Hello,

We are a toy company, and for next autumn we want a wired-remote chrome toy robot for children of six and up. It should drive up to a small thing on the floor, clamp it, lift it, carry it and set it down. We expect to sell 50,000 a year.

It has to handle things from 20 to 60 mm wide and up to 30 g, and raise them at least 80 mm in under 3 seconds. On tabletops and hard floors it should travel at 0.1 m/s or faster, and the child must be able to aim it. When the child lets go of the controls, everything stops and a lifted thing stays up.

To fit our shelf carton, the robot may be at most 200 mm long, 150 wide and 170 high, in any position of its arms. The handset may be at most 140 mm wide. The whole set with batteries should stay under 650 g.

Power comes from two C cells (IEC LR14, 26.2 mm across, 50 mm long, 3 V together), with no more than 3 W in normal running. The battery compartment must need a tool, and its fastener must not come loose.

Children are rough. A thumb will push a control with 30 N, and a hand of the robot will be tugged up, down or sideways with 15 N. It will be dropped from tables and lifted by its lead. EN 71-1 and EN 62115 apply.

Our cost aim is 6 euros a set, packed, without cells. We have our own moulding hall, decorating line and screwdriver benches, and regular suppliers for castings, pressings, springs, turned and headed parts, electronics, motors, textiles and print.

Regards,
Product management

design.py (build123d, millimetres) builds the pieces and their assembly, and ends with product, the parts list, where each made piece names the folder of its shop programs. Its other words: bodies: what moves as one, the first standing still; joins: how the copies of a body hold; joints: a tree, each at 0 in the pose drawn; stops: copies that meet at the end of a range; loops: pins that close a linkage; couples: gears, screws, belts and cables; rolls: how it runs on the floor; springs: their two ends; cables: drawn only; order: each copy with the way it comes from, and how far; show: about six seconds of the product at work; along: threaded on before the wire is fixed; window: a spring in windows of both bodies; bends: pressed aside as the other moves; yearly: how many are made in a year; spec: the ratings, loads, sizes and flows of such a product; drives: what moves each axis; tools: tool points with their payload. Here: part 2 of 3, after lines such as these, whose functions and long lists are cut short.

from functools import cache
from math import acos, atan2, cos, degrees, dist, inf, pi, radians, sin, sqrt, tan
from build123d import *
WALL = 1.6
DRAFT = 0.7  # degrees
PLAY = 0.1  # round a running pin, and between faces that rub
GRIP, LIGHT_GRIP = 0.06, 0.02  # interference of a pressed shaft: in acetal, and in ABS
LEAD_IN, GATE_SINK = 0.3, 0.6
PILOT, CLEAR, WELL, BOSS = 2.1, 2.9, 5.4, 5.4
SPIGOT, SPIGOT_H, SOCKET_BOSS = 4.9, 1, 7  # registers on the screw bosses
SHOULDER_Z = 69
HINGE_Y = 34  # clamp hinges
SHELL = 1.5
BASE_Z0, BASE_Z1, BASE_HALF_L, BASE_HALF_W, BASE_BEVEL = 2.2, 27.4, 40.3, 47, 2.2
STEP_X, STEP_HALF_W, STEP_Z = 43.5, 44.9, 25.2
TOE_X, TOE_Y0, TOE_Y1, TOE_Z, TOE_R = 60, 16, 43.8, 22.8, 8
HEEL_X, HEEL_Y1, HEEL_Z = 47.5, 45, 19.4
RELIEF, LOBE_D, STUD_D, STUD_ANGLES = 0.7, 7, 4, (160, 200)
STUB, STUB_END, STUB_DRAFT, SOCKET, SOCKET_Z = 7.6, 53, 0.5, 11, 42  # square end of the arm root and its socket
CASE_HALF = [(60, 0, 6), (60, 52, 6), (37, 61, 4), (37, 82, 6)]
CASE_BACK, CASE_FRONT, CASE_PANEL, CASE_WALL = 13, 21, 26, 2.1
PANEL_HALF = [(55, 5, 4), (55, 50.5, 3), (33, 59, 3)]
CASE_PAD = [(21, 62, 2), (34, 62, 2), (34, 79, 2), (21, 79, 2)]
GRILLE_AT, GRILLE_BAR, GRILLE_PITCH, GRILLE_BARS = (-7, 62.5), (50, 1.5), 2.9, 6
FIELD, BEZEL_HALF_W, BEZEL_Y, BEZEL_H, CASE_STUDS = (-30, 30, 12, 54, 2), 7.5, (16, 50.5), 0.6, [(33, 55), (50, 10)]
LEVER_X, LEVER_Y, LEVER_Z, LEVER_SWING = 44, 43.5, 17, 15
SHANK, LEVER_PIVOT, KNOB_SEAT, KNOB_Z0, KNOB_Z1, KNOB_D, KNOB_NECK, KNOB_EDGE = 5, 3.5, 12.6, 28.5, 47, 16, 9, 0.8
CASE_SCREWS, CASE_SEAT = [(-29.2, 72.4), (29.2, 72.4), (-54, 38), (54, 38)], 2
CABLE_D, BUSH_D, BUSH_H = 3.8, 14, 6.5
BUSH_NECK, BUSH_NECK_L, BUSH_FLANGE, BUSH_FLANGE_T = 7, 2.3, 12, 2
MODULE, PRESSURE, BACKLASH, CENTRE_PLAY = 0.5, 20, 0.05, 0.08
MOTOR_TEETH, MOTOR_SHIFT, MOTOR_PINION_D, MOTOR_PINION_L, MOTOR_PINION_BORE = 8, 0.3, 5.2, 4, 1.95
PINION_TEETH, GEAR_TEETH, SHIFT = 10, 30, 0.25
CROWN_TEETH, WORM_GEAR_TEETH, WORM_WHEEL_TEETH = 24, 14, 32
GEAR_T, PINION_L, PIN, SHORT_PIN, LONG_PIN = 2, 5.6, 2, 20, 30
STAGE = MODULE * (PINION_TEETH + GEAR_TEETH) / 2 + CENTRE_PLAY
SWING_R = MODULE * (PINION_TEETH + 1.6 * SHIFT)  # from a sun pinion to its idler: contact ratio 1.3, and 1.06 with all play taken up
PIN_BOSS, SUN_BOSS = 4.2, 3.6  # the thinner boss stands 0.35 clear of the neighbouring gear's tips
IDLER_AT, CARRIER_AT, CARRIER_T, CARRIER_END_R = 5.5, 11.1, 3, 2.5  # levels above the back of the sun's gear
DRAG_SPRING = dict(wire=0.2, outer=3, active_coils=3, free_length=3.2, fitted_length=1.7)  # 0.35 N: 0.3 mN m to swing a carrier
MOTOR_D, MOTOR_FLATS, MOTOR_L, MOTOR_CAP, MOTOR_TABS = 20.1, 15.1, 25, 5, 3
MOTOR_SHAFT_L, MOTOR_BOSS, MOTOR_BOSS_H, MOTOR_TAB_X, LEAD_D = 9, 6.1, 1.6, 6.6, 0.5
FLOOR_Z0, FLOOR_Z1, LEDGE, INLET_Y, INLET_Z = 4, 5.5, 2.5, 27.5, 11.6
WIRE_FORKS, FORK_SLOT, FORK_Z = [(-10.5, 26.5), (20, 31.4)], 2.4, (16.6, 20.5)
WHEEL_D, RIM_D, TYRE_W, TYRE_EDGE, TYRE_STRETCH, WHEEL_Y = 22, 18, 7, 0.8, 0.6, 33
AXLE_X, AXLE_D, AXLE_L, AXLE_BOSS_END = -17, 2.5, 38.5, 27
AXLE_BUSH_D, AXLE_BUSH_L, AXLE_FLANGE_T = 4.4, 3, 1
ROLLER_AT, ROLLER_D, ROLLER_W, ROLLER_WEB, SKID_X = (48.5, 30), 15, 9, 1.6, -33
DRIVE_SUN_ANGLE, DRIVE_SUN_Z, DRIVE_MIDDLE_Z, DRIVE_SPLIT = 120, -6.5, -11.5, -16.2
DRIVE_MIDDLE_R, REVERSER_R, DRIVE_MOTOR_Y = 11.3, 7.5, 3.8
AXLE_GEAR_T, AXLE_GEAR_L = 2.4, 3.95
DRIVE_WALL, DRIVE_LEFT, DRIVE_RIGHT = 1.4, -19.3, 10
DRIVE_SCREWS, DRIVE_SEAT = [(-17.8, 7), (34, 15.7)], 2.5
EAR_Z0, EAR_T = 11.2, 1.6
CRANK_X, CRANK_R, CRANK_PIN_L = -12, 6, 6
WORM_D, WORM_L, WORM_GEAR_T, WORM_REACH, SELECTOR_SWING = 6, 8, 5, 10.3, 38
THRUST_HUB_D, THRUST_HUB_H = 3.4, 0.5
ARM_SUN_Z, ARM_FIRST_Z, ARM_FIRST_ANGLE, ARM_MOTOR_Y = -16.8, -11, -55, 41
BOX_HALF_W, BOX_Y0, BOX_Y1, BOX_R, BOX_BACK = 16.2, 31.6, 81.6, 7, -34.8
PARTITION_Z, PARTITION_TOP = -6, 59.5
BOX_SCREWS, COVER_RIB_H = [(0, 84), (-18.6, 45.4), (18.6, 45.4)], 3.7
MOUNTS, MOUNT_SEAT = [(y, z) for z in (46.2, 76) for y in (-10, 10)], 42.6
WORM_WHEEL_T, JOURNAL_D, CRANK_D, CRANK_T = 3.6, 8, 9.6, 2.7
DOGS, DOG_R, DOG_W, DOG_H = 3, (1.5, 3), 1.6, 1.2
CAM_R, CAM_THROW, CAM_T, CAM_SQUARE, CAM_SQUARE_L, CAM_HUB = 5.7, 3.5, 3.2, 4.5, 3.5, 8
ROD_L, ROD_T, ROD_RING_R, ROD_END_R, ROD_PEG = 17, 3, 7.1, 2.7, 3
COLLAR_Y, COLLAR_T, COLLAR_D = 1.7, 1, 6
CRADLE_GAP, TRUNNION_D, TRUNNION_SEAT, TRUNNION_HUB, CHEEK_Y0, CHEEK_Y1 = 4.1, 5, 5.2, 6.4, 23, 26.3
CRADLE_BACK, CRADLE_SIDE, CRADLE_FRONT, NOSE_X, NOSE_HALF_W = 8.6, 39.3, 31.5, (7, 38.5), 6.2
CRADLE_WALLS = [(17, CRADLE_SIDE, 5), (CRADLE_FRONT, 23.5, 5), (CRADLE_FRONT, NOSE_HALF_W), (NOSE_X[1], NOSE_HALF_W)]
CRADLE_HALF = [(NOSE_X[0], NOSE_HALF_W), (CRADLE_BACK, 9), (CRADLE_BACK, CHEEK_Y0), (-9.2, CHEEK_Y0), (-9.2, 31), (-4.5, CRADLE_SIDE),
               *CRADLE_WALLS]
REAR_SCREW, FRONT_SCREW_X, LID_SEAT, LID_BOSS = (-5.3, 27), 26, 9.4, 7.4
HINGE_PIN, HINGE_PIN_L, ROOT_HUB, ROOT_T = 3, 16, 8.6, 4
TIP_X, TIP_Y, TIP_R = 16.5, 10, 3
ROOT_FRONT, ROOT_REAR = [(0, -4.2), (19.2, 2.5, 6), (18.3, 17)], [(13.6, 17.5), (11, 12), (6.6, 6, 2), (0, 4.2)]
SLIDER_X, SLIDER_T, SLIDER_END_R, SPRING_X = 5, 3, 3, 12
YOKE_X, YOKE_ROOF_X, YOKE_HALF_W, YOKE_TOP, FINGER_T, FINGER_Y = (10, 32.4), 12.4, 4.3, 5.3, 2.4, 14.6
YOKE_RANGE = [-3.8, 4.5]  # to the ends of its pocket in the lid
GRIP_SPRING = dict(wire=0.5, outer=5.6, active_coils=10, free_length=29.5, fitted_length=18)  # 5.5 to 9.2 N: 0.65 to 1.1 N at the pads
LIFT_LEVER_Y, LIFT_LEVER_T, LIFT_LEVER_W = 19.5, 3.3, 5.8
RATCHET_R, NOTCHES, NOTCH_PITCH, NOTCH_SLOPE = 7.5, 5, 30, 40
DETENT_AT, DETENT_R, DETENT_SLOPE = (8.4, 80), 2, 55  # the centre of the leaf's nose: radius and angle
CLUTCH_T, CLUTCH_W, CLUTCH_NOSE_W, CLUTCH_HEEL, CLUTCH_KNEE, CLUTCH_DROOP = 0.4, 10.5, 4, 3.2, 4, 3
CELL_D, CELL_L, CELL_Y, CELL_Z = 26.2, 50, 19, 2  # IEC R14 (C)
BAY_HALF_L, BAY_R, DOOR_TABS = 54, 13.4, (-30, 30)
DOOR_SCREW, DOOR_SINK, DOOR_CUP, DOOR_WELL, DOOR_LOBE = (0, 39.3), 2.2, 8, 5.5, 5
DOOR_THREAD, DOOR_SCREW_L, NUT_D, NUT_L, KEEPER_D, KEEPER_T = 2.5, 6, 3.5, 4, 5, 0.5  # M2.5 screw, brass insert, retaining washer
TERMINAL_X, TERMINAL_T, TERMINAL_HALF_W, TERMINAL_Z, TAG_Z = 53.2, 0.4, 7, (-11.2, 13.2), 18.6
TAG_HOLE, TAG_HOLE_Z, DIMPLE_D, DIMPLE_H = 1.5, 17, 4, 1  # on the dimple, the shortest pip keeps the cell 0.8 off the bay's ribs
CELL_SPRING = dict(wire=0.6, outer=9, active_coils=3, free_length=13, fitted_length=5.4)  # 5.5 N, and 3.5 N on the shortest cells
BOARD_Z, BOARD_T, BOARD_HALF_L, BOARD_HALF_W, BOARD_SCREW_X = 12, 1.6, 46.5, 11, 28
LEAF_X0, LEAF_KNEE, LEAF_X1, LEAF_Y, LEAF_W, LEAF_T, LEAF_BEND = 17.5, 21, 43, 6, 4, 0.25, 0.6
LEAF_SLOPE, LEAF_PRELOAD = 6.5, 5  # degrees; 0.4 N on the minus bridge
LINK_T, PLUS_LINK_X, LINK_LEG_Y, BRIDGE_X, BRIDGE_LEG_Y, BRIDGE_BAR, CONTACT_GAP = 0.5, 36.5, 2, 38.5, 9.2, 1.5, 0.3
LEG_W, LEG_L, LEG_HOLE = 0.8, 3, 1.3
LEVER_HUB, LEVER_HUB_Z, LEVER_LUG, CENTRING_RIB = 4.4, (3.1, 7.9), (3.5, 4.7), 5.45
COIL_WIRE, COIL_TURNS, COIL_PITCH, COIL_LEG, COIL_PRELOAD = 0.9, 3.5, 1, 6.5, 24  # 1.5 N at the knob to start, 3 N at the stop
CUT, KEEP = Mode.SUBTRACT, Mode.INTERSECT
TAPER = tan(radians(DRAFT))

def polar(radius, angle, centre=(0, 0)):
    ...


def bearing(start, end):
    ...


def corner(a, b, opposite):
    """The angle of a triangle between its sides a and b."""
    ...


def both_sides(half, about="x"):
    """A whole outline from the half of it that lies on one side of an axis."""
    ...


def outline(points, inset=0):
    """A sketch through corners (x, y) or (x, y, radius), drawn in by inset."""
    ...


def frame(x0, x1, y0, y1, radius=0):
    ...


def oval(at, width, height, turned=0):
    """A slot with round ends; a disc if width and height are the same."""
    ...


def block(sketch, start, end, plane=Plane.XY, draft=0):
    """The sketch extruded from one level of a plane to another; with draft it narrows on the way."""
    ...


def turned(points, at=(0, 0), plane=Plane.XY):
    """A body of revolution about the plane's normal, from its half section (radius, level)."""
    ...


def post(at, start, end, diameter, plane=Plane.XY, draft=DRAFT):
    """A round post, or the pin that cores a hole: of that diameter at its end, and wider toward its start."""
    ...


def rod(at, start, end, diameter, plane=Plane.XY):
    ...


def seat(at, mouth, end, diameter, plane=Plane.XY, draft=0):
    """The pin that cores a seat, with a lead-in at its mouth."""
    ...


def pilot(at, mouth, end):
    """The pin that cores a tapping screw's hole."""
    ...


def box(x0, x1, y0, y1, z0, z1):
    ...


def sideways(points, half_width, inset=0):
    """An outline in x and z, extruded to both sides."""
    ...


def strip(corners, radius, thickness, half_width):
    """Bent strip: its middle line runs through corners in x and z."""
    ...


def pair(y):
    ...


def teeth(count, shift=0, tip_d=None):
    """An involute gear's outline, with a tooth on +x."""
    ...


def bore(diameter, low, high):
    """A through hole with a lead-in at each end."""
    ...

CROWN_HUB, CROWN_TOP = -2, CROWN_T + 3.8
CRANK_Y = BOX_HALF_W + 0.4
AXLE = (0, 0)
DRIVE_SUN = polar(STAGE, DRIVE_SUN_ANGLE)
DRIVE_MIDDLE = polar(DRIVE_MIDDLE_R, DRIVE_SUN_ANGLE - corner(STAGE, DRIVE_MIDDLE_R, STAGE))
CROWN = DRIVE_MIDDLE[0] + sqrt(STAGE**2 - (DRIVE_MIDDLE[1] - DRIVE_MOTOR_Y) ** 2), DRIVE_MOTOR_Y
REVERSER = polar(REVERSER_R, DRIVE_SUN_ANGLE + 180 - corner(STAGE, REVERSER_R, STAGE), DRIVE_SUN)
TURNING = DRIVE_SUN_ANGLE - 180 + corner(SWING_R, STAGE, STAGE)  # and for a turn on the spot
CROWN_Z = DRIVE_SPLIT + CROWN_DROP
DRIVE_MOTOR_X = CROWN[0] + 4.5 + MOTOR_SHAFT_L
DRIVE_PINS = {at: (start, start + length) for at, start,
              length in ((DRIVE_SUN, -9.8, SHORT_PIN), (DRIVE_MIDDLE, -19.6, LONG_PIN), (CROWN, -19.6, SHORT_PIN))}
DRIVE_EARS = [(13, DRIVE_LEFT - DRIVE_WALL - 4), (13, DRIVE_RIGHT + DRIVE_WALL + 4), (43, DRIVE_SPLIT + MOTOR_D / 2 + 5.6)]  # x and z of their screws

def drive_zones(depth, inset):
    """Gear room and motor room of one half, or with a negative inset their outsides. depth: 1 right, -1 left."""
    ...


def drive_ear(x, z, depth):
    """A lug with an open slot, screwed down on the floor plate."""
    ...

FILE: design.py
def motor_seats(depth):
    """Seats of the motor's nose and tail, and the slot of its terminals."""
    tail = DRIVE_MOTOR_X + MOTOR_L
    return [rod((DRIVE_MOTOR_Y, DRIVE_SPLIT), DRIVE_MOTOR_X - 3, tail + 3, MOTOR_BOSS + PLAY, Plane.YZ),
            block(frame(tail - 1, tail + 3, DRIVE_MOTOR_Y - 1.6, DRIVE_MOTOR_Y + 1.6), DRIVE_SPLIT, DRIVE_SPLIT + depth * 7.6, draft=2)]


def axle_land(depth):
    """Where a half axle's inner bearing begins."""
    return AXLE_GEAR_L + 2 * PLAY if depth > 0 else DRIVE_SUN_Z - 0.5


def axle_relief(depth):
    """The seat of the axle's bush, and the wider bore from there to the inner bearing."""
    mouth = depth * (AXLE_BOSS_END - AXLE_FLANGE_T)
    return [seat(AXLE, mouth, mouth - depth * AXLE_BUSH_L, AXLE_BUSH_D), post(AXLE, mouth, axle_land(depth) + depth * 3, AXLE_BUSH_D - 0.6)]


def drive_case(depth):
    wall = DRIVE_RIGHT if depth > 0 else DRIVE_LEFT
    top = DRIVE_SUN_Z + CARRIER_AT
    ends = {1: {DRIVE_SUN: top + CARRIER_T + PLAY, DRIVE_MIDDLE: top + 0.5, CROWN: CROWN_Z + CROWN_TOP + PLAY},
            -1: {DRIVE_SUN: DRIVE_SUN_Z - PLAY, DRIVE_MIDDLE: DRIVE_MIDDLE_Z - PLAY, CROWN: CROWN_Z + CROWN_HUB - PLAY}}[depth]
    with BuildPart() as case:
        add(drive_zones(depth, -DRIVE_WALL))
        add([post(at, DRIVE_SPLIT, DRIVE_SPLIT + (9 if depth > 0 else -DRIVE_SEAT), 6.6) for at in DRIVE_SCREWS])
        add([drive_ear(x, z, depth) for x, z in DRIVE_EARS if (z - DRIVE_SPLIT) * depth > 0])
        add(drive_zones(depth, 0), mode=CUT)
        # bosses of the gear pins, and the axle's bearing
        for at, end in ends.items():
            add(post(at, wall + depth * 0.5, end, SUN_BOSS if at == DRIVE_SUN and depth < 0 else PIN_BOSS, draft=0.5))
            add(seat(at, end, DRIVE_PINS[at][depth > 0] + depth * 0.2, PIN + 0.02, draft=0.55), mode=CUT)
        add(post(AXLE, wall + depth * 0.5, axle_land(depth), 5.9))
        add(post(AXLE, wall + depth * 0.5, depth * (AXLE_BOSS_END - AXLE_FLANGE_T), AXLE_BUSH_D + 2.6))
        if depth > 0:
            # the reverser's boss and a post stop the carrier; a rib keeps the middle gear in its plane
            add(post(REVERSER, wall + 0.5, top, 2 * (SWING_R - CARRIER_END_R) - 0.04, draft=0.5))
            add(seat(REVERSER, top, top + 5, PIN - LIGHT_GRIP), mode=CUT)
            idler = polar(SWING_R, TURNING, DRIVE_SUN)
            add(post(polar(CARRIER_END_R + 1.5, bearing(idler, AXLE), idler), wall + 0.5, top + 1, 2.96, draft=0.5))
            add(block(oval(polar(7.6, 45, DRIVE_MIDDLE), 6.8, 1.8, 45), wall + 0.5, DRIVE_MIDDLE_Z + GEAR_T + PLAY, draft=0.5))
        else:
            add(post(polar(3.2, DRIVE_SUN_ANGLE + 180), wall - 0.5, -AXLE_GEAR_L - 2 * PLAY, 2.8))
        add([seat(AXLE, axle_land(depth), depth * AXLE_BOSS_END, AXLE_D + PLAY), *axle_relief(depth)], mode=CUT)
        add(motor_seats(depth), mode=CUT)
        for at in DRIVE_SCREWS:
            if depth > 0:
                add(post(at, DRIVE_SPLIT, DRIVE_SPLIT - SPIGOT_H, SPIGOT - 0.4, draft=5))
                add(pilot(at, DRIVE_SPLIT - SPIGOT_H, DRIVE_SPLIT + 7.5), mode=CUT)
            else:
                add(post(at, DRIVE_SPLIT, DRIVE_SPLIT - SPIGOT_H - PLAY, SPIGOT - 0.35, draft=5), mode=CUT)
                add(rod(at, DRIVE_SPLIT, DRIVE_SPLIT - 3, CLEAR), mode=CUT)
    return case.part


@cache
def make_right_drive_case():
    return drive_case(1)


@cache
def make_left_drive_case():
    return drive_case(-1)


@cache
def make_axle_bush():
    """Its flange lies between the drive case and the wheel's hub, which keeps it in."""
    r = (AXLE_BUSH_D + 2 * LIGHT_GRIP) / 2
    with BuildPart() as bush:
        add(turned([(0, 0), (r + 1.2, 0), (r + 1.2, AXLE_FLANGE_T), (r, AXLE_FLANGE_T), (r, AXLE_FLANGE_T + AXLE_BUSH_L - 0.4),
                    (r - 0.15, AXLE_FLANGE_T + AXLE_BUSH_L),
                    (0, AXLE_FLANGE_T + AXLE_BUSH_L)]))
        add(seat((0, 0), 0, AXLE_FLANGE_T + AXLE_BUSH_L, AXLE_D + PLAY), mode=CUT)
    return bush.part


@cache
def make_wheel():
    """Stands on its outer face; the hub reaches inward to the drive case."""
    hub, r = WHEEL_Y + TYRE_W - AXLE_BOSS_END - PLAY, RIM_D / 2
    with BuildPart() as wheel:
        add(turned([(0, -1), (r + 1, -1), (r + 1, 0), (r + 0.05, 0), (r - 0.03, TYRE_W), (r - 1.4, TYRE_W), (r - 1.5, 0.6, 0.5), (2.9, 0.6, 0.5),
                    (2.7, hub), (0, hub)]))
        add(seat((0, 0), hub, 1, AXLE_D - LIGHT_GRIP), mode=CUT)
    return wheel.part


@cache
def make_tyre():
    inner = (RIM_D - TYRE_STRETCH) / 2
    return turned([(inner, 0), (WHEEL_D / 2, 0, TYRE_EDGE), (WHEEL_D / 2, TYRE_W, TYRE_EDGE), (inner, TYRE_W)])


@cache
def make_roller():
    """A crowned rim on a middle web."""
    r, w, web = ROLLER_D / 2, ROLLER_W / 2, ROLLER_WEB / 2
    with BuildPart() as roller:
        add(turned(both_sides([(0, w), (2.2, w), (2.3, web), (r - 1.6, web), (r - 1.5, w), (r - 0.4, w, 0.4), (r, 0)])))
        add(bore(PIN + PLAY, -w, w), mode=CUT)
    return roller.part


ROLLER_CHEEK = ROLLER_W / 2 + 0.2, SHORT_PIN / 2 - 1


@cache
def make_floor_plate():
    side, gap = BASE_HALF_W - SHELL - 1, SHELL + 0.2
    toe, heel = (TOE_Y0 + gap + 0.8, TOE_Y1 - gap - 0.8), (TOE_Y0 + gap + 0.7, HEEL_Y1 - gap - 0.7)
    edge = [(STEP_X - gap, toe[0]), (TOE_X - gap, toe[0], 1), (TOE_X - gap, toe[1], 1), (BASE_HALF_L - gap, toe[1]),
            (BASE_HALF_L - gap, side, 1),
            (gap - BASE_HALF_L, side, 1), (gap - BASE_HALF_L, heel[1]), (gap - HEEL_X, heel[1], 1), (gap - HEEL_X, heel[0], 1),
            (gap - BASE_HALF_L, heel[0])]
    with BuildPart() as plate:
        add(block(outline(both_sides(edge)), FLOOR_Z0, FLOOR_Z1))
        add(post((SKID_X, 0), FLOOR_Z0, 0.6, 3.4, draft=15))
        add(post((SKID_X, 0), FLOOR_Z1, 2, 1.4, draft=15), mode=CUT)
        add(block(frame(AXLE_X - 13, AXLE_X + 11.5, -DRIVE_RIGHT - 1.8, -DRIVE_LEFT + 1.8, 1), FLOOR_Z0, FLOOR_Z1), mode=CUT)
        for side in pair(1):
            add(block(frame(AXLE_X - 11, AXLE_X + 11, *sorted((side * (WHEEL_Y - 1), side * (WHEEL_Y + TYRE_W + 2))), 1), FLOOR_Z0, FLOOR_Z1),
                mode=CUT)
            x, y = ROLLER_AT[0], side * ROLLER_AT[1]
            long, wide = ROLLER_D / 2 + 0.3, ROLLER_CHEEK[0] + 0.5
            add(box(x - long, x + long, y - wide, y + wide, FLOOR_Z0, FLOOR_Z1), mode=CUT)
            for cheek in pair(1):
                add(block(frame(x - 3, x + 3, *sorted(y + cheek * c for c in ROLLER_CHEEK)), FLOOR_Z0, ROLLER_D / 2 + 2.6, draft=DRAFT))
            add(roller_hole(side), mode=CUT)
            add(block(frame(-26, 37, y - 0.6, y + 0.6), FLOOR_Z1, FLOOR_Z1 + 2))  # stiffening rib
        for x, y in WIRE_FORKS:  # they hold the cable's cores off the left wheel
            add(block(frame(x - 0.8, x + 0.8, y - 3.2, y + 3.2), FLOOR_Z1, FORK_Z[1], draft=DRAFT))
            add(block(frame(x - 2, x + 2, y - FORK_SLOT / 2 - 0.1, y + FORK_SLOT / 2 + 0.1), FORK_Z[1], FORK_Z[0], draft=1), mode=CUT)
        for x, z in DRIVE_EARS:
            add(post((AXLE_X + x, -z), FLOOR_Z1, EAR_Z0, BOSS))
            add(rod((AXLE_X + x, -z), FLOOR_Z0, EAR_Z0, PILOT), mode=CUT)
    return plate.part


def roller_hole(side, reach=ROLLER_CHEEK[1]):
    return rod((ROLLER_AT[0], ROLLER_D / 2), -side * (ROLLER_AT[1] - ROLLER_CHEEK[1]), -side * (ROLLER_AT[1] + reach), PIN - LIGHT_GRIP,
               Plane.XZ)


# ---------------------------------------------------------------- arm gearbox

LEAD = pi * MODULE
WORM_MESH = MODULE * (PINION_TEETH + WORM_GEAR_TEETH + 2 * SHIFT) / 2
WORM_ANGLE = 90 - SELECTOR_SWING / 2 - corner(SWING_R, WORM_REACH, WORM_MESH)
WORM_X, WORM_Y = polar(WORM_REACH, WORM_ANGLE)[0], SHOULDER_Z - (MODULE * WORM_WHEEL_TEETH + WORM_D) / 2 - CENTRE_PLAY
LIFT_WORM, GRIP_WORM = (WORM_X, WORM_Y), (-WORM_X, WORM_Y)
ARM_SUN = 0, WORM_Y - polar(WORM_REACH, WORM_ANGLE)[1]
ARM_FIRST = polar(STAGE, ARM_FIRST_ANGLE, ARM_SUN)
MOTOR_MESH = MODULE * (MOTOR_TEETH + GEAR_TEETH + 2 * (MOTOR_SHIFT - SHIFT)) / 2 + CENTRE_PLAY
ARM_MOTOR = ARM_FIRST[0] - sqrt(MOTOR_MESH**2 - (ARM_FIRST[1] - ARM_MOTOR_Y) ** 2), ARM_MOTOR_Y
WORM_BACK = ARM_SUN_Z - CARRIER_AT - CRANK_X  # from the middle of a worm to the back of its gear
PIN_FOOT = BOX_BACK + 1.2
ARM_PINS = {at: (start, start + length) for at, start, length in
            ((ARM_SUN, PIN_FOOT, SHORT_PIN), (ARM_FIRST, -27.2, SHORT_PIN), (LIFT_WORM, PIN_FOOT, LONG_PIN), (GRIP_WORM, PIN_FOOT, LONG_PIN))}
BOX_OUTLINE = [(x, y, BOX_R) for x, y in ((-BOX_HALF_W, BOX_Y0), (BOX_HALF_W, BOX_Y0), (BOX_HALF_W, BOX_Y1), (-BOX_HALF_W, BOX_Y1))]
BOX_INSIDE = BOX_HALF_W - WALL
WHEEL_IN = WORM_X - WORM_WHEEL_T / 2


def cross_seat(z, diameter, x0, x1):
    """A bearing across the gearbox at shoulder height."""
    return rod((SHOULDER_Z, z), x0, x1, diameter, Plane.YZ)


def crank_seats():
    return [cross_seat(CRANK_X, JOURNAL_D + 0.25, 12, 20), cross_seat(CRANK_X, AXLE_D + PLAY, -20, -12)]


def register(at, z, way, socket=False):
    """The spigot on a screw boss, or the socket that takes it."""
    return post(at, z, z + way * (SPIGOT_H + PLAY * socket), SPIGOT + 0.05 * socket, draft=5)


@cache
def make_gearbox_case():
    floor, carrier = BOX_BACK + WALL, ARM_SUN_Z - CARRIER_AT
    with BuildPart() as case:
        add(block(outline(BOX_OUTLINE), CRANK_X, BOX_BACK, draft=0.6))
        chamfer(case.faces().sort_by(Axis.Z)[0].edges(), 1)  # clears the body's waist
        add([post(at, CRANK_X, CRANK_X - 9, SOCKET_BOSS - 0.6) for at in BOX_SCREWS])
        add(block(outline(BOX_OUTLINE, WALL), CRANK_X, floor, draft=0.6), mode=CUT)
        stop = 2 * (WORM_MESH - CARRIER_END_R) - 0.04  # the worms' bosses stop the carrier
        for at, end, d in ((ARM_SUN, carrier - CARRIER_T - PLAY, 4.4), (ARM_FIRST, ARM_FIRST_Z - GEAR_T - PINION_L - PLAY, PIN_BOSS),
                           *[(at, carrier - THRUST_HUB_H - PLAY, stop) for at in (LIFT_WORM, GRIP_WORM)]):
            add(post(at, floor - 0.5, end, d, draft=0.5))
            add(seat(at, end, ARM_PINS[at][0] - 0.2, PIN + 0.02, draft=0.55), mode=CUT)
        for at in MOUNTS:
            add(post(at, BOX_BACK + 0.5, SHELL - MOUNT_SEAT, BOSS - 0.1))
            add(pilot(at, SHELL - MOUNT_SEAT, floor - 0.9), mode=CUT)
        for at in BOX_SCREWS:
            add(register(at, CRANK_X, 1))
            add(pilot(at, CRANK_X + SPIGOT_H, CRANK_X - 7.6), mode=CUT)
        add(crank_seats(), mode=CUT)
    return case.part


def frame_room():
    middle = PARTITION_Z - WALL / 2
    return [block(outline(BOX_OUTLINE, WALL - 0.07), end, middle, draft=DRAFT) for end in (CRANK_X, 0)]


@cache
def make_gearbox_frame():
    middle, back = PARTITION_Z - WALL / 2, PARTITION_Z - WALL
    with BuildPart() as part:
        for end in (CRANK_X, 0):
            add(block(outline(BOX_OUTLINE, -0.07), middle, end, draft=DRAFT))
            add([post(at, middle, end, SOCKET_BOSS) for at in BOX_SCREWS])
        add(frame_room(), mode=CUT)
        add(block(outline(BOX_OUTLINE, 0.5), back, PARTITION_Z) & box(-20, 20, 0, PARTITION_TOP, back, PARTITION_Z))
        add(block(frame(-CAM_T, CAM_T, PARTITION_TOP - 1.5, PARTITION_TOP + 1), back, PARTITION_Z), mode=CUT)
        for at, end in ((ARM_SUN, ARM_SUN_Z + PLAY), (ARM_FIRST, ARM_FIRST_Z + PLAY), (LIFT_WORM, CRANK_X + WORM_L / 2 + PLAY),
                        (GRIP_WORM, CRANK_X + WORM_L / 2 + PLAY)):
            add(post(at, PARTITION_Z, end, SUN_BOSS if at == ARM_SUN else 4.4, draft=0.5))
            if at[1] == WORM_Y:
                add(post(at, PARTITION_Z, ARM_PINS[at][1] + 1.2, 4.4))
            add(seat(at, end, ARM_PINS[at][1] + 0.2, PIN + 0.02, draft=0.55), mode=CUT)
        add(rod(ARM_MOTOR, back, PARTITION_Z, MOTOR_BOSS + PLAY), mode=CUT)  # seat of the motor's nose
        for at in BOX_SCREWS:
            add([register(at, CRANK_X, 1, True), register(at, 0, -1, True), post(at, CRANK_X, middle, CLEAR), post(at, 0, middle, CLEAR)],
                mode=CUT)
        add([*crank_seats(), cross_seat(0, TRUNNION_SEAT, -20, 20)], mode=CUT)
    return part.part


def motor_section(grow=0):
    with BuildSketch() as section:
        Circle(MOTOR_D / 2 + grow)
        Rectangle(MOTOR_D + 10, MOTOR_FLATS + 2 * grow, mode=KEEP)
    return section.sketch


def motor_pocket(grow=0):
    return block(motor_section(0.3 + grow).translate((*ARM_MOTOR, 0)), 0, PARTITION_Z + MOTOR_L + PLAY + grow, draft=0.6)


@cache
def make_gearbox_cover():
    """The top of its motor pocket catches the cradle when the arms are forced down."""
    with BuildPart() as cover:
        add(block(outline(BOX_OUTLINE), 0, WALL))
        add([rod(at, 0, WALL, SOCKET_BOSS) for at in BOX_SCREWS])
        add(motor_pocket(1.2))
        for side in pair(1):
            add(cross_seat(0, TRUNNION_D + 3, side * (BOX_HALF_W - 3), side * BOX_HALF_W) & box(-20, 20, 0, 90, 0, 9))
            rib = frame(*sorted((side * BOX_INSIDE, side * (BOX_HALF_W - PLAY))), BOX_SCREWS[1][1] + SOCKET_BOSS / 2, BOX_Y1 - BOX_R)
            add(block(rib, WALL, COVER_RIB_H, draft=1))
        add([motor_pocket(), cross_seat(0, TRUNNION_SEAT, -20, -12.5), cross_seat(0, TRUNNION_SEAT, 12.5, 20)], mode=CUT)
        # a window for the grip rod: its right edge keeps the rod's peg in the slider
        add(block(frame(-ROD_T / 2 - 2 * PLAY, ROD_T + 0.5, SHOULDER_Z - 9, SHOULDER_Z + 9, 1), 0, WALL), mode=CUT)
        add(rod(ARM_MOTOR, 10, 30, MOTOR_BOSS + PLAY), mode=CUT)
        add([block(oval((ARM_MOTOR[0] + x, ARM_MOTOR_Y), 3.6, 2, 90), 10, 30) for x in pair(MOTOR_TAB_X)], mode=CUT)
        for at in BOX_SCREWS:
            add(register(at, 0, -1))
            add(rod(at, -SPIGOT_H, WALL, CLEAR), mode=CUT)
    return cover.part


@cache
def make_worm():
    """One start, right hand; its lead angle of 4.8 degrees locks it. A groove lies on +x at z = 0."""
    tip, root, slope = WORM_D / 2 + MODULE, WORM_D / 2 - 1.2 * MODULE, tan(radians(PRESSURE))
    half = [LEAD / 4 + (r - WORM_D / 2) * slope for r in (root, tip + 0.1)]
    with BuildPart() as groove:
        section = outline([(root, -half[0]), (tip + 0.1, -half[1]), (tip + 0.1, half[1]), (root, half[0])]).rotate(Axis.X, 90)
        sweep(section, path=Edge.make_helix(LEAD, LEAD, WORM_D / 2), is_frenet=True)
    with BuildPart() as worm:
        add(rod((0, 0), -WORM_L / 2, WORM_L / 2, 2 * tip).rotate(Axis.Z, 45))
        for k in range(-3, 3):
            add(groove.part.translate((0, 0, k * LEAD)), mode=CUT)
        add(rod((0, 0), WORM_BACK + WORM_GEAR_T, -WORM_L / 2, 4.2))
        add(block(teeth(WORM_GEAR_TEETH), WORM_BACK, WORM_BACK + WORM_GEAR_T))
        add(rod((0, 0), WORM_BACK, WORM_BACK - THRUST_HUB_H, THRUST_HUB_D))
        add(bore(PIN + PLAY, WORM_BACK - THRUST_HUB_H, WORM_L / 2), mode=CUT)
    return worm.part


def dogs(z, grow=0):
    """Square dogs that hang below the level z, or with grow their pockets."""
    plan = frame(0 if grow else DOG_R[0], DOG_R[1] + grow, *pair(DOG_W / 2 + grow))
    return [block(plan, z, z - DOG_H).rotate(Axis.Z, 360 * k / DOGS) for k in range(DOGS)]


def gate_notch(z):
    """It sinks the gate's vestige below the end of a hub."""
    return box(0, COLLAR_D, -0.9, 0.9, z, z + GATE_SINK)


@cache
def make_lift_wheel():
    """Shut in between the crank shaft's collar and the crank, whose dogs it drives."""
    start, shoulder, end = (y - WHEEL_IN for y in (COLLAR_Y + COLLAR_T + PLAY, BOX_INSIDE - 0.2, CRANK_Y - PLAY))
    with BuildPart() as wheel:
        extrude(teeth(WORM_WHEEL_TEETH), WORM_WHEEL_T, dir=(0, 0, 1))
        add([post((0, 0), 0, start, COLLAR_D), post((0, 0), WORM_WHEEL_T, shoulder, JOURNAL_D + 1.2), rod((0, 0), shoulder, end, JOURNAL_D)])
        add([seat((0, 0), start, end, AXLE_D + PLAY), *dogs(end, PLAY / 2), gate_notch(start)], mode=CUT)
    return wheel.part


@cache
def make_crank():
    with BuildPart() as crank:
        add(rod((0, 0), 0, CRANK_T, CRANK_D))
        add(block(oval((CRANK_R / 2, 0), CRANK_R + 5, 5), 0, CRANK_T))
        add(dogs(0))
        add([bore(AXLE_D - GRIP, 0, CRANK_T), bore(PIN - GRIP, 0, CRANK_T).translate((CRANK_R, 0, 0))], mode=CUT)
    return crank.part


@cache
def make_grip_wheel():
    """Runs free on the crank shaft, and drives the cam by a square socket."""
    low = WORM_X + WORM_WHEEL_T / 2
    start, end, half = low - BOX_INSIDE + 0.2, low - CAM_T / 2, (CAM_SQUARE + PLAY) / 2
    with BuildPart() as wheel:
        extrude(teeth(WORM_WHEEL_TEETH), WORM_WHEEL_T, dir=(0, 0, 1))
        add([post((0, 0), WORM_WHEEL_T, end, CAM_HUB), post((0, 0), 0, start, 5.4)])
        add(block(frame(-half, half, -half, half, 0.4), end, end - CAM_SQUARE_L - 0.2, draft=0.5), mode=CUT)
        add([bore(AXLE_D + PLAY, start, end), gate_notch(start)], mode=CUT)
    return wheel.part


@cache
def make_grip_cam():
    """An eccentric, with a square peg for the grip wheel."""
    half, face = CAM_SQUARE / 2, CAM_T / 2
    with BuildPart() as cam:
        add(rod((CAM_THROW, 0), -face, face, 2 * CAM_R))
        add(block(frame(-half, half, -half, half, 0.5), -face, -face - CAM_SQUARE_L, draft=0.5))
        add(bore(AXLE_D + PLAY, -face - CAM_SQUARE_L, face), mode=CUT)
    return cam.part


@cache
def make_grip_rod():
    """Its ring runs on the eccentric; its halved end carries the peg for the slider."""
    face, r = ROD_T / 2, ROD_PEG / 2
    with BuildPart() as link:
        with BuildSketch(Plane.XY.offset(-face)):
            Circle(ROD_RING_R)
            add(outline(both_sides([(0, ROD_RING_R - 2.5), (ROD_L, ROD_END_R - 0.5)])))
            add(oval((ROD_L, 0), 2 * ROD_END_R, 2 * ROD_END_R))
        extrude(amount=ROD_T)
        add([bore(2 * (CAM_R + PLAY), -face, face), box(ROD_L - SLIDER_END_R - 0.4, ROD_L + 5, -5, 5, -PLAY / 2, face)], mode=CUT)
        add(turned([(0, -face), (r, -face), (r, face - 0.2), (r - 0.2, face), (0, face)], (ROD_L, 0)))
    return link.part


# ---------------------------------------------------------------- cradle

CRADLE_LOW, LID_TOP, SLIDE_HALF_H = -CRADLE_GAP - WALL, CRADLE_GAP + WALL, CRADLE_GAP - PLAY
KEEL_DEPTH = 13
KEEL = [(-5, CRADLE_LOW), (-2, -KEEL_DEPTH, 2), (13, -KEEL_DEPTH, 6), (26, CRADLE_LOW)]  # a rib under each cheek carries its moment forward
SPRING_END = SPRING_X + GRIP_SPRING["fitted_length"]
CLUTCH_Y = LIFT_LEVER_Y + LIFT_LEVER_T / 2
CRADLE_SCREWS = [(x, side * y) for x, y in (REAR_SCREW, (FRONT_SCREW_X, CLUTCH_Y)) for side in pair(1)]  # the last holds the clutch spring too
DETENT = polar(*DETENT_AT)
WING_Z = ROOT_T / 2 + 2 * PLAY


def cradle_plan(inset=0):
    return outline(both_sides(CRADLE_HALF), inset)


@cache
def make_cradle():
    spigot_top, collar, r = LID_SEAT - WALL, BOX_HALF_W + 0.2, TRUNNION_D / 2
    with BuildPart() as cradle:
        add(block(cradle_plan(), CRADLE_LOW, CRADLE_GAP, draft=DRAFT))
        add(block(outline(both_sides([(0, CRADLE_SIDE), *CRADLE_WALLS]), WALL - 0.2), CRADLE_GAP, -CRADLE_GAP, draft=DRAFT), mode=CUT)
        add(block(frame(-12, CRADLE_BACK + 1, -45, 45), CRADLE_GAP, -CRADLE_GAP, draft=DRAFT), mode=CUT)
        for side in pair(1):
            cheek = sorted((side * CHEEK_Y0, side * CHEEK_Y1))
            add(block(frame(REAR_SCREW[0], 4.6, *cheek), CRADLE_LOW, CRADLE_GAP - 0.2, draft=DRAFT))
            add(block(frame(KEEL[0][0], KEEL[-1][0], *cheek), CRADLE_LOW, -KEEL_DEPTH, draft=DRAFT) & sideways(KEEL, 30))
            add(turned([(0, 13), (r - LEAD_IN, 13), (r, 13 + LEAD_IN), (r, collar), (TRUNNION_HUB / 2, collar), (TRUNNION_HUB / 2, CHEEK_Y0 + 1),
                        (0, CHEEK_Y0 + 1)], plane=Plane((0, 0, 0), x_dir=(1, 0, 0), z_dir=(0, side, 0))))
            add(post((0, side * HINGE_Y), CRADLE_LOW, -HINGE_PIN_L / 2 - 1.2, 6))
            add(seat((0, side * HINGE_Y), -CRADLE_GAP, -HINGE_PIN_L / 2, HINGE_PIN - LIGHT_GRIP), mode=CUT)
            # a guide for the yoke, and a rib from the front screw's boss to the wall
            add(box(CRADLE_BACK + 1, CRADLE_FRONT - 0.5, side * (YOKE_HALF_W + PLAY), side * (YOKE_HALF_W + 1.4), -CRADLE_GAP, 1.5 - CRADLE_GAP))
            add(block(frame(FRONT_SCREW_X, CRADLE_FRONT - 0.5, side * CLUTCH_Y - 0.7, side * CLUTCH_Y + 0.7), -CRADLE_GAP, CRADLE_GAP, draft=DRAFT))
        for at in CRADLE_SCREWS:  # their spigots take the hinge pins' shear from the lid
            add([post(at, -CRADLE_GAP, CRADLE_GAP, BOSS), post(at, CRADLE_GAP, spigot_top, SPIGOT)])
            add(pilot(at, spigot_top, -2), mode=CUT)
    return cradle.part


def lid_room():
    """The pocket that guides and stops the yoke, the seats of the hinge pins, and the sockets for the cradle's spigots."""
    return [box(YOKE_ROOF_X + YOKE_RANGE[0], YOKE_X[1] + YOKE_RANGE[1], *pair(YOKE_HALF_W + PLAY), CRADLE_GAP, YOKE_TOP + PLAY),
            *[seat((0, y), CRADLE_GAP, HINGE_PIN_L / 2 + 0.2, HINGE_PIN + PLAY) for y in pair(HINGE_Y)],
            *[seat(at, CRADLE_GAP, LID_SEAT - WALL + PLAY, SPIGOT + 1.5 * PLAY, draft=DRAFT) for at in CRADLE_SCREWS]]


@cache
def make_cradle_lid():
    heel = FRONT_SCREW_X + CLUTCH_HEEL + 0.05
    with BuildPart() as lid:
        add(block(cradle_plan(PLAY), CRADLE_GAP, LID_TOP))
        add(box(NOSE_X[0] + PLAY, NOSE_X[1] - PLAY, *pair(NOSE_HALF_W - PLAY), LID_TOP, YOKE_TOP + PLAY + WALL))
        add([post((0, y), LID_TOP, HINGE_PIN_L / 2 + 1.2, 6) for y in pair(HINGE_Y)])
        add([post(at, LID_TOP, LID_SEAT, LID_BOSS) for at in CRADLE_SCREWS])
        add(block(frame(heel - 0.06, heel + 1.3, CLUTCH_Y - 3, CLUTCH_Y + 3), LID_TOP, LID_SEAT + 1, draft=DRAFT))  # clocks the clutch spring
        add([*lid_room(), *[rod(at, CRADLE_GAP, LID_SEAT, CLEAR) for at in CRADLE_SCREWS]], mode=CUT)
    return lid.part

@cache
def make_lift_lever():
    """Loose on the left trunnion: the crank pin runs in its slot, and the clutch spring lies in the middle one of its notches.

    Forced arms click on from notch to notch in any place of the crank, and the next stroke against a stop clicks them back.
    """
    reach, root = CRANK_R - CRANK_X + 3, (DETENT[0], DETENT[1] - DETENT_R / cos(radians(NOTCH_SLOPE)))
    notch = outline([root, polar(3, NOTCH_SLOPE, root), polar(3, 180 - NOTCH_SLOPE, root)])
    collar = LIFT_LEVER_Y + LIFT_LEVER_T - BOX_HALF_W - 0.2
    with BuildPart() as lever:
        with BuildSketch():
            Circle(RATCHET_R)
            add(oval((-reach / 2, 0), reach, LIFT_LEVER_W))
            add(oval((CRANK_X, 0), 2 * CRANK_R + PIN + 0.55, PIN + 0.15), mode=CUT)
            for k in range(NOTCHES):
                add(notch.rotate(Axis.Z, (k - NOTCHES // 2) * NOTCH_PITCH), mode=CUT)
        extrude(amount=LIFT_LEVER_T)
        # a part of a collar, on the side away from the crank, spaces it from the gearbox
        add(post((0, 0), LIFT_LEVER_T, collar, TRUNNION_HUB + 2.8) & block(frame(1.5, 9, -9, 9), LIFT_LEVER_T, collar, draft=DRAFT))
        add(seat((0, 0), 0, collar, TRUNNION_HUB + PLAY), mode=CUT)
    return lever.part


def clutch_line():
    """The corners of the clutch spring's middle line, from its heel to its tail; its screw stands at the origin."""
    slope, droop = tan(radians(DETENT_SLOPE)), tan(radians(CLUTCH_DROOP))
    knee = -CLUTCH_KNEE, CLUTCH_T / 2
    nose = DETENT[0] - FRONT_SCREW_X, DETENT[1] - LID_SEAT - (DETENT_R - CLUTCH_T / 2) / cos(radians(DETENT_SLOPE))
    run = (knee[1] - nose[1] + droop * (nose[0] - knee[0])) / (slope - droop)
    return [(CLUTCH_HEEL, knee[1]), knee, (nose[0] + run, nose[1] + slope * run), nose, polar(3.8, 180 - DETENT_SLOPE, nose)]


CLUTCH_TAPER = [(CLUTCH_HEEL, CLUTCH_W / 2, 0.5), (-5, CLUTCH_W / 2, 2), (-20, CLUTCH_NOSE_W / 2, 2)]


@cache
def make_clutch_spring():
    with BuildPart() as leaf:
        add(strip(clutch_line(), DETENT_R - CLUTCH_T / 2, CLUTCH_T, CLUTCH_W / 2))
        add(block(outline(both_sides([*CLUTCH_TAPER, (-30, CLUTCH_NOSE_W / 2)])), -6, 2), mode=KEEP)
        add(rod((0, 0), -1, 1, CLEAR), mode=CUT)
    return leaf.part


def root_pilot(reach=STUB_END):
    return post((0, 0), reach - HINGE_Y, 4.5, PILOT - 0.25, Plane.XZ, 0.5)


@cache
def make_arm_root():
    """A bell crank about its hinge pin: its round tip lies between the yoke's fingers, its square end carries the arm."""
    tip = TIP_X, HINGE_Y - TIP_Y
    with BuildPart() as root:
        add(block(outline([*ROOT_FRONT, (TIP_X + 2.2, tip[1]), (TIP_X - 2.2, tip[1]), *ROOT_REAR]), *pair(ROOT_T / 2)))
        add(rod(tip, *pair(ROOT_T / 2), 2 * TIP_R))
        add([post((0, 0), 0, z, ROOT_HUB) for z in pair(CRADLE_GAP - PLAY)])
        add(block(frame(*pair(STUB / 2), *pair(STUB / 2)), 0, STUB_END - HINGE_Y, Plane.XZ, STUB_DRAFT))
        chamfer(root.faces().sort_by(Axis.Y)[0].edges(), 0.4)
        add([bore(HINGE_PIN + PLAY, PLAY - CRADLE_GAP, CRADLE_GAP - PLAY), root_pilot()], mode=CUT)
    return root.part


@cache
def make_grip_slider():
    """A blade with a window for the grip spring. The rod's peg stands at its origin, next to the shoulder axis and close behind its guide."""
    face, room = SLIDER_T / 2, GRIP_SPRING["outer"] / 2 + PLAY
    with BuildPart() as slider:
        with BuildSketch(Plane.XY.offset(-face)):
            Circle(SLIDER_END_R)
            add(outline(both_sides([(0, SLIDER_END_R - 0.2), (SLIDER_END_R, SLIDE_HALF_H), (YOKE_X[1] - SLIDER_X, SLIDE_HALF_H, 0.8)])))
            add(frame(SPRING_X - SLIDER_X, SPRING_END - SLIDER_X, -room, room), mode=CUT)
        extrude(amount=SLIDER_T)
        add([box(-5, ROD_END_R + 0.5, -5, 5, -face, PLAY / 2), bore(ROD_PEG + PLAY, PLAY / 2, face)], mode=CUT)
    return slider.part


def yoke_room():
    """The slot for the slider, and the window for the grip spring with a lead-in at each end."""
    low, room, lean = -SLIDE_HALF_H, GRIP_SPRING["outer"] / 2 + 2 * PLAY, 0.06
    return [block(frame(YOKE_X[0] - 1, YOKE_X[1] + 1, *pair(SLIDER_T / 2 + PLAY + lean)), low, CRADLE_GAP, draft=0.5),
            block(frame(SPRING_X - lean, SPRING_END + lean, -room, room), low, room, draft=0.5),
            sideways([(SPRING_X - 0.6, low), (SPRING_END + 0.6, low), (SPRING_END, low + 0.9), (SPRING_X, low + 0.9)], room - 0.1)]


@cache
def make_yoke():
    """It straddles the slider, and the grip spring lies in the windows of both.

    So it gives way to a thing between the hands, and to hands that are squeezed together or held shut.
    """
    notch, wide = TIP_R + PLAY, pair(YOKE_HALF_W)
    with BuildPart() as yoke:
        add(block(frame(*YOKE_X, *wide), WING_Z, -SLIDE_HALF_H, draft=0.5))
        add([box(*YOKE_X, *wide, WING_Z, SLIDE_HALF_H), box(YOKE_ROOF_X, YOKE_X[1], *wide, SLIDE_HALF_H, YOKE_TOP)])
        add(box(TIP_X - notch - FINGER_T, TIP_X + notch + FINGER_T, *pair(FINGER_Y), WING_Z, SLIDE_HALF_H))
        for side in pair(1):
            finger = sorted((TIP_X + side * notch, TIP_X + side * (notch + FINGER_T)))
            add(block(frame(*finger, *pair(FINGER_Y)), WING_Z, -ROOT_T / 2, draft=0.5))
        add(yoke_room(), mode=CUT)
    return yoke.part


def coil(sizes):
    with BuildPart() as spring:
        with BuildSketch():
            Circle(sizes["outer"] / 2)
            Circle(sizes["outer"] / 2 - sizes["wire"], mode=CUT)
        extrude(amount=sizes["fitted_length"])
    return spring.part


def make_grip_spring():
    return coil(GRIP_SPRING)


def make_drag_spring():
    return coil(DRAG_SPRING)


def make_cell_spring():
    return coil(CELL_SPRING)


# ---------------------------------------------------------------- controller

CASE, PANEL = both_sides(CASE_HALF, "y"), both_sides(PANEL_HALF, "y")
CASE_TOP, LIP = CASE_HALF[-1][1], 1.5
BAY_LIP = WALL - CASE_BACK  # the door lies flush on this
DOOR_LOW, DOOR_HIGH = CELL_Y - BAY_R - 1.4, CELL_Y + BAY_R + 1.4


def bush_seat():
    return rod((0, 0), 3 - CASE_TOP, -CASE_TOP - 1, BUSH_NECK, Plane.XZ)


def case_front_room():
    ceiling = CASE_FRONT - CASE_WALL
    return [block(outline(CASE, CASE_WALL), 0, ceiling, draft=1),
            *[block(outline(plan, CASE_WALL), ceiling, CASE_PANEL - CASE_WALL, draft=3) for plan in (PANEL, CASE_PAD)]]


@cache
def make_controller_front():
    inside = CASE_PANEL - CASE_WALL
    with BuildPart() as front:
        add(block(outline(CASE), 0, CASE_FRONT, draft=1))
        fillet(front.faces().sort_by(Axis.Z)[-1].edges(), 2.4)
        add(block(outline(PANEL), CASE_FRONT - CASE_WALL, CASE_PANEL, draft=3))
        fillet(front.faces().sort_by(Axis.Z)[-1].edges(), 1)
        # grille and raised pad on the upper block
        for k in range(GRILLE_BARS):
            add(block(oval(polar(k * GRILLE_PITCH, 90, GRILLE_AT), *GRILLE_BAR), CASE_FRONT, CASE_FRONT + RELIEF, draft=10))
        add(block(outline(CASE_PAD), CASE_FRONT - CASE_WALL, CASE_PANEL, draft=3))
        # field for the label, bezels of the levers, and studs
        add(block(frame(*FIELD), CASE_PANEL - 0.4, CASE_PANEL + 1), mode=CUT)
        for side in pair(1):
            x = side * LEVER_X
            add(block(frame(x - BEZEL_HALF_W, x + BEZEL_HALF_W, *BEZEL_Y, 2), CASE_PANEL, CASE_PANEL + BEZEL_H, draft=10))
            add([post((side * sx, sy), CASE_PANEL - 0.2, CASE_PANEL + RELIEF, 1.6, draft=25) for sx, sy in CASE_STUDS])
        skin = front.part
        add(case_front_room(), mode=CUT)
        add(block(outline(CASE, CASE_WALL / 2), 0, LIP + PLAY), mode=CUT)
        for side in pair(1):
            x, face = side * LEVER_X, CASE_PANEL + BEZEL_H
            reach = (face - LEVER_Z) * tan(radians(LEVER_SWING)) + SHANK / 2 / cos(radians(LEVER_SWING))  # the slot's ends stop the lever
            add(box(x - SHANK / 2 - 0.3, x + SHANK / 2 + 0.3, LEVER_Y - reach, LEVER_Y + reach, inside - 1, face + 1), mode=CUT)
            # two cheeks with open seats for the pivot, and a rib between the centring spring's legs
            inner, outer = x - side * (SHANK / 2 + 0.3), x + side * (LEVER_HUB_Z[1] + PLAY)
            for start, way in ((inner, -side), (outer, side)):
                add(block(frame(*sorted((start, start + way * 1.7)), LEVER_Y - 6, LEVER_Y + 6), inside, LEVER_Z - 2, draft=DRAFT))
            add(block(oval((LEVER_Y, LEVER_Z - 3), 6 + LEVER_PIVOT + 0.15, LEVER_PIVOT + 0.15, 90), inner - side * 2, outer + side * 2, Plane.YZ),
                mode=CUT)
            add(box(2 * x - inner, outer + side, LEVER_Y - SHANK / 2, LEVER_Y + SHANK / 2, LEVER_Z + CENTRING_RIB, inside))
            add(post((side * BOARD_SCREW_X, LEVER_Y), inside, BOARD_Z, BOSS - 0.2))
            add(post((side * BOARD_SCREW_X, LEVER_Y), BOARD_Z, inside, PILOT - 0.15, draft=0.5), mode=CUT)
        for at in CASE_SCREWS:
            add(post(at, CASE_PANEL - 1, 0, BOSS - 0.2, draft=0.5) & skin)
            add(post(at, 0, CASE_FRONT - 3, PILOT - 0.2, draft=0.5), mode=CUT)
        add(bush_seat(), mode=CUT)
    return front.part


def bay(grow=0):
    """The trough of the two cells, or with grow its outside."""
    r, mouth = BAY_R + grow, BAY_R + grow + (CELL_Z + CASE_BACK) * TAPER
    with BuildSketch() as section:
        add(outline([(CELL_Y - mouth, -CASE_BACK), (CELL_Y + mouth, -CASE_BACK), (CELL_Y + r, CELL_Z), (CELL_Y - r, CELL_Z)]))
        add(oval((CELL_Y, CELL_Z), 2 * r, 2 * r) & frame(0, 40, CELL_Z, 30))
    return block(section.sketch, -60, 60, Plane.YZ) & block(frame(-BAY_HALF_L - grow, BAY_HALF_L + grow, -5, 50), -CASE_BACK, 20, draft=DRAFT)


def door_plan(inset=0):
    x = BAY_HALF_L + 1.3
    return outline(both_sides([(x, DOOR_LOW, 1.5), (x, DOOR_HIGH, 1.5), (DOOR_LOBE, DOOR_HIGH),
                               (DOOR_LOBE, DOOR_SCREW[1] + DOOR_LOBE, 3)], "y"), inset)


def door_cup(grow=0):
    """It sinks the head of the door's screw."""
    return post(DOOR_SCREW, BAY_LIP, BAY_LIP + DOOR_SINK, DOOR_CUP + grow, draft=5)


NUT_Z = BAY_LIP + DOOR_SINK + KEEPER_T + 0.2


def nut_seat():
    """A recess for the screw's retaining washer, the seat of the insert, and room for the screw's tip."""
    return [post(DOOR_SCREW, BAY_LIP, NUT_Z, KEEPER_D + 0.4, draft=2), seat(DOOR_SCREW, NUT_Z, NUT_Z + NUT_L, NUT_D - 0.08, draft=0.55),
            post(DOOR_SCREW, NUT_Z, NUT_Z + NUT_L + 1, CLEAR)]


def tab_windows():
    low = DOOR_LOW - 2
    return [block(frame(x - 4.6, x + 4.6, low, low + 4.2), 12, BAY_LIP, draft=DRAFT) for x in DOOR_TABS]


def case_wells():
    return [post(at, -CASE_BACK, -CASE_SEAT, WELL) for at in CASE_SCREWS]


def case_back_room():
    return block(outline(CASE, CASE_WALL), LIP, CASE_WALL - CASE_BACK, draft=1)


@cache
def make_controller_back():
    inside = CASE_WALL - CASE_BACK
    with BuildPart() as back:
        add(block(outline(CASE), 0, -CASE_BACK, draft=1))
        fillet(back.faces().sort_by(Axis.Z)[0].edges(), 2.4)
        add(block(outline(CASE, CASE_WALL / 2 + 0.05), 0, LIP, draft=1))
        add(case_back_room(), mode=CUT)
        add([post(at, inside - 0.5, 0, WELL + 2.6) for at in CASE_SCREWS])
        add([block(door_plan(-1.5), BAY_LIP - 0.3, BAY_LIP + 1.4), bay(WALL) & box(-60, 60, 0, 40, BAY_LIP, 20),
             post(DOOR_SCREW, BAY_LIP, BAY_LIP + DOOR_SINK + 1.4, DOOR_CUP + 3.2), post(DOOR_SCREW, BAY_LIP, NUT_Z + NUT_L + 1, 2 * NUT_D)])
        add(door_cup(0.4), mode=CUT)
        add([bay(), block(door_plan(), -CASE_BACK, BAY_LIP), *nut_seat(), *tab_windows()], mode=CUT)
        # grooves of the terminals, and slits for their tags
        for side in pair(1):
            for edge in pair(1):
                ys = sorted((CELL_Y + edge * (TERMINAL_HALF_W - 1.5), CELL_Y + edge * 16))
                add(block(frame(*sorted((side * (TERMINAL_X - 1.5), side * (BAY_HALF_L + 1))), *ys), 16, BAY_LIP, draft=0.5) & bay(0.5))
            add(block(frame(*sorted((side * (TERMINAL_X - 0.25), side * BAY_HALF_L)), CELL_Y - TERMINAL_HALF_W - 0.4,
                            CELL_Y + TERMINAL_HALF_W + 0.4), -CASE_BACK, TERMINAL_Z[1], draft=0.5), mode=CUT)
            add(box(side * (TERMINAL_X - 0.3), side * (TERMINAL_X + 0.5), CELL_Y - 1.8, CELL_Y + 1.8, TERMINAL_Z[1], 20), mode=CUT)
        add([*case_wells(), *[rod(at, -3, 1, CLEAR) for at in CASE_SCREWS], bush_seat(),
             box(-BUSH_NECK / 2 - 2, BUSH_NECK / 2 + 2, CASE_TOP - 3, CASE_TOP, 0, 3)], mode=CUT)
    return back.part


@cache
def make_battery_door():
    low = DOOR_LOW - 1.8
    with BuildPart() as door:
        add(block(door_plan(0.2), -CASE_BACK, BAY_LIP))
        add([box(x - 4, x + 4, low + 0.3, low + 3.6, BAY_LIP, BAY_LIP + 1.3) for x in DOOR_TABS])
        add(door_cup())
        add([post(DOOR_SCREW, -CASE_BACK, DOOR_SINK - CASE_BACK, DOOR_WELL, draft=2),
             rod(DOOR_SCREW, -CASE_BACK, BAY_LIP + DOOR_SINK, CLEAR)], mode=CUT)
    return door.part


def leaf_height(x):
    """Of a switch leaf's underside above the board."""
    return (x - LEAF_KNEE) * tan(radians(LEAF_SLOPE))


LEVER_TOE = BOARD_Z + leaf_height(LEAF_X1) + LEAF_T + 1.5 - LEVER_Z  # the middle of the toes that lie on the leaves


@cache
def make_lever():
    """A rocker: x along its swing, y along its shank, z outward along its pivot."""
    with BuildSketch() as side_view:
        add(oval((0, LEVER_TOE), 2 * LEAF_Y + 3, 3))
        add(outline(both_sides([(LEAF_Y, LEVER_TOE + 1.4), (SHANK / 2, 3.5), (SHANK / 2, KNOB_Z0 - LEVER_Z)], "y")))
        add(oval((0, 0), *[2 * (LEVER_Z - BOARD_Z - 0.15)] * 2) & frame(-2, 2, -9, 0))  # rolls over the board, which keeps it in its seats
    with BuildPart() as lever:
        add(block(side_view.sketch, -SHANK / 2, SHANK / 2))
        add(block(frame(*pair(SHANK / 2), *pair(SHANK / 2)), LEVER_Z - KNOB_Z0, LEVER_Z - KNOB_Z0 - KNOB_SEAT, Plane.XZ, 0.6))  # taper for the knob
        chamfer(lever.faces().sort_by(Axis.Y)[-1].edges(), 0.4)
        add(rod((0, 0), -SHANK / 2 - 2, LEVER_HUB_Z[1] + 1.8, LEVER_PIVOT))
        # a hub for the centring spring, and a lug between its legs
        add([rod((0, 0), 0, LEVER_HUB_Z[0], LEVER_HUB + 1.6), post((0, 0), *LEVER_HUB_Z, LEVER_HUB)])
        add(block(frame(*pair(SHANK / 2), *LEVER_LUG), SHANK / 2, LEVER_HUB_Z[1], draft=0.5))
        add(post((0, 0), -SHANK / 2 - 2, SHANK / 2, 1.3, draft=0.5), mode=CUT)  # cores the thick middle
    return lever.part


COIL_R, COIL_L = (SHANK + COIL_WIRE) / 2, COIL_TURNS * COIL_PITCH


@cache
def make_lever_spring():
    """A torsion spring whose legs, along -y, pinch the lever's lug and the case's rib."""
    with BuildPart() as spring:
        with BuildLine():
            Line((COIL_R, -COIL_LEG), (COIL_R, 0))
            Helix(COIL_PITCH, COIL_L, COIL_R)
            Line((-COIL_R, 0, COIL_L), (-COIL_R, -COIL_LEG, COIL_L))
        with BuildSketch(Plane((COIL_R, -COIL_LEG, 0), z_dir=(0, 1, 0))):
            Circle(COIL_WIRE / 2)
        sweep()
    return spring.part


@cache
def make_knob():
    high, r, half = KNOB_Z1 - KNOB_Z0, KNOB_D / 2, (SHANK + PLAY) / 2
    with BuildPart() as knob:
        add(turned([(0, 0), (KNOB_NECK / 2, 0, 0.5), (KNOB_NECK / 2 + 0.2, 8, 3), (r - 0.1, 13.5, 4), (r, high, KNOB_EDGE), (r - 1.8, high, 0.5),
                    (r - 3.2, high - 4, 2), (0, high - 4)]))
        add(block(frame(-half, half, -half, half), 0, KNOB_SEAT + PLAY, draft=0.6), mode=CUT)
    return knob.part


@cache
def make_cable_bush():
    """The wall, from z = 0 down, stands in its neck; a knot in the cable bears on its inner flange and takes a pull."""
    r, neck, end = CABLE_D / 2, BUSH_NECK / 2, -BUSH_NECK_L - BUSH_FLANGE_T
    return turned([(r, BUSH_H), (BUSH_D / 2 - 0.6, BUSH_H, 1), (BUSH_D / 2, 0), (neck, 0), (neck, -BUSH_NECK_L), (BUSH_FLANGE / 2, -BUSH_NECK_L),
                   (BUSH_FLANGE / 2, end, 0.6), (r, end)])


TERMINAL = both_sides([(TERMINAL_Z[0], TERMINAL_HALF_W, 1), (TERMINAL_Z[1], TERMINAL_HALF_W, 1), (TERMINAL_Z[1], 1.5, 0.4), (TAG_Z, 1.5, 1)])


def dimple(lift):
    """The half section of the terminal's dimple, which meets the plus pip or centres the cell spring."""
    return [(0, lift), (DIMPLE_D / 2 + DIMPLE_H, lift), (DIMPLE_D / 2, lift - DIMPLE_H), (0, lift - DIMPLE_H)]


def make_cell_terminal():
    with BuildPart() as terminal:
        extrude(outline(TERMINAL), TERMINAL_T, dir=(0, 0, 1))
        add(turned(dimple(0), (CELL_Z, 0)))
        add([turned(dimple(TERMINAL_T), (CELL_Z, 0)), rod((TAG_HOLE_Z, 0), 0, TERMINAL_T, TAG_HOLE)], mode=CUT)
    return terminal.part


def leaf_line():
    """The corners of a switch leaf's middle line, from its legs, which stand in the board at the origin, to its tip."""
    middle, back = LEAF_T / 2, -LEAF_BEND / 2
    return [(back, -LEG_L), (back, middle), (LEAF_KNEE - LEAF_X0, middle), (LEAF_X1 - LEAF_X0, middle + leaf_height(LEAF_X1))]


@cache
def make_switch_leaf():
    """Its foot lies on the board, held by two legs. Its blade passes over the plus link, and then presses up against the minus bridge.

    The lever's toe lies beyond both, so overtravel bends the blade round the link and further away from the bridge.
    """
    with BuildPart() as leaf:
        add(strip(leaf_line(), LEAF_BEND + LEAF_T / 2, LEAF_T, LEAF_W / 2))
        add(box(-1, 1, *pair(LEAF_W / 2 - LEG_W), -LEG_L, 1), mode=CUT)
    return leaf.part


def contact_leg(y):
    """From the outer shoulder round a leg to the inner one; the shoulders stand on the board."""
    outer, inner = y + LEG_W / 2, y - LEG_W / 2
    return [(outer, 0, 0.2), (outer, -LEG_L, 0.3), (inner, -LEG_L, 0.3), (inner, 0, 0.2)]


LEAF_GATE = LEAF_Y - LEAF_W / 2 - 0.2, LEAF_Y + LEAF_W / 2 + 0.2
LINK_TOP, BRIDGE_LOW = leaf_height(PLUS_LINK_X - LINK_T / 2) - CONTACT_GAP, leaf_height(BRIDGE_X + LINK_T / 2) + LEAF_T
CONTACT_LINK = both_sides([(LEAF_GATE[1], LINK_TOP, 0.3), (LEAF_GATE[1], 0, 0.3), *contact_leg(LINK_LEG_Y)], "y")
CONTACT_BRIDGE = both_sides([(BRIDGE_LEG_Y + 1.2, BRIDGE_LOW + BRIDGE_BAR, 0.6), (BRIDGE_LEG_Y + 1.2, 0, 0.3), *contact_leg(BRIDGE_LEG_Y),
                             (LEAF_GATE[1], 0, 0.2), *[(y, BRIDGE_LOW, 0.2) for y in LEAF_GATE[::-1]], (LEAF_GATE[0], 0, 0.3)], "y")


def make_contact_link():
    """The plus contact of both leaves of a switch."""
    with BuildPart() as link:
        extrude(outline(CONTACT_LINK), LINK_T, dir=(0, 0, 1))
    return link.part


def make_contact_bridge():
    """The minus contact; its two gates guide the leaves."""
    with BuildPart() as bridge:
        extrude(outline(CONTACT_BRIDGE), LINK_T, dir=(0, 0, 1))
    return bridge.part


LEAF_LEGS = [LEAF_Y + side * (LEAF_W - LEG_W) / 2 for side in pair(1)]
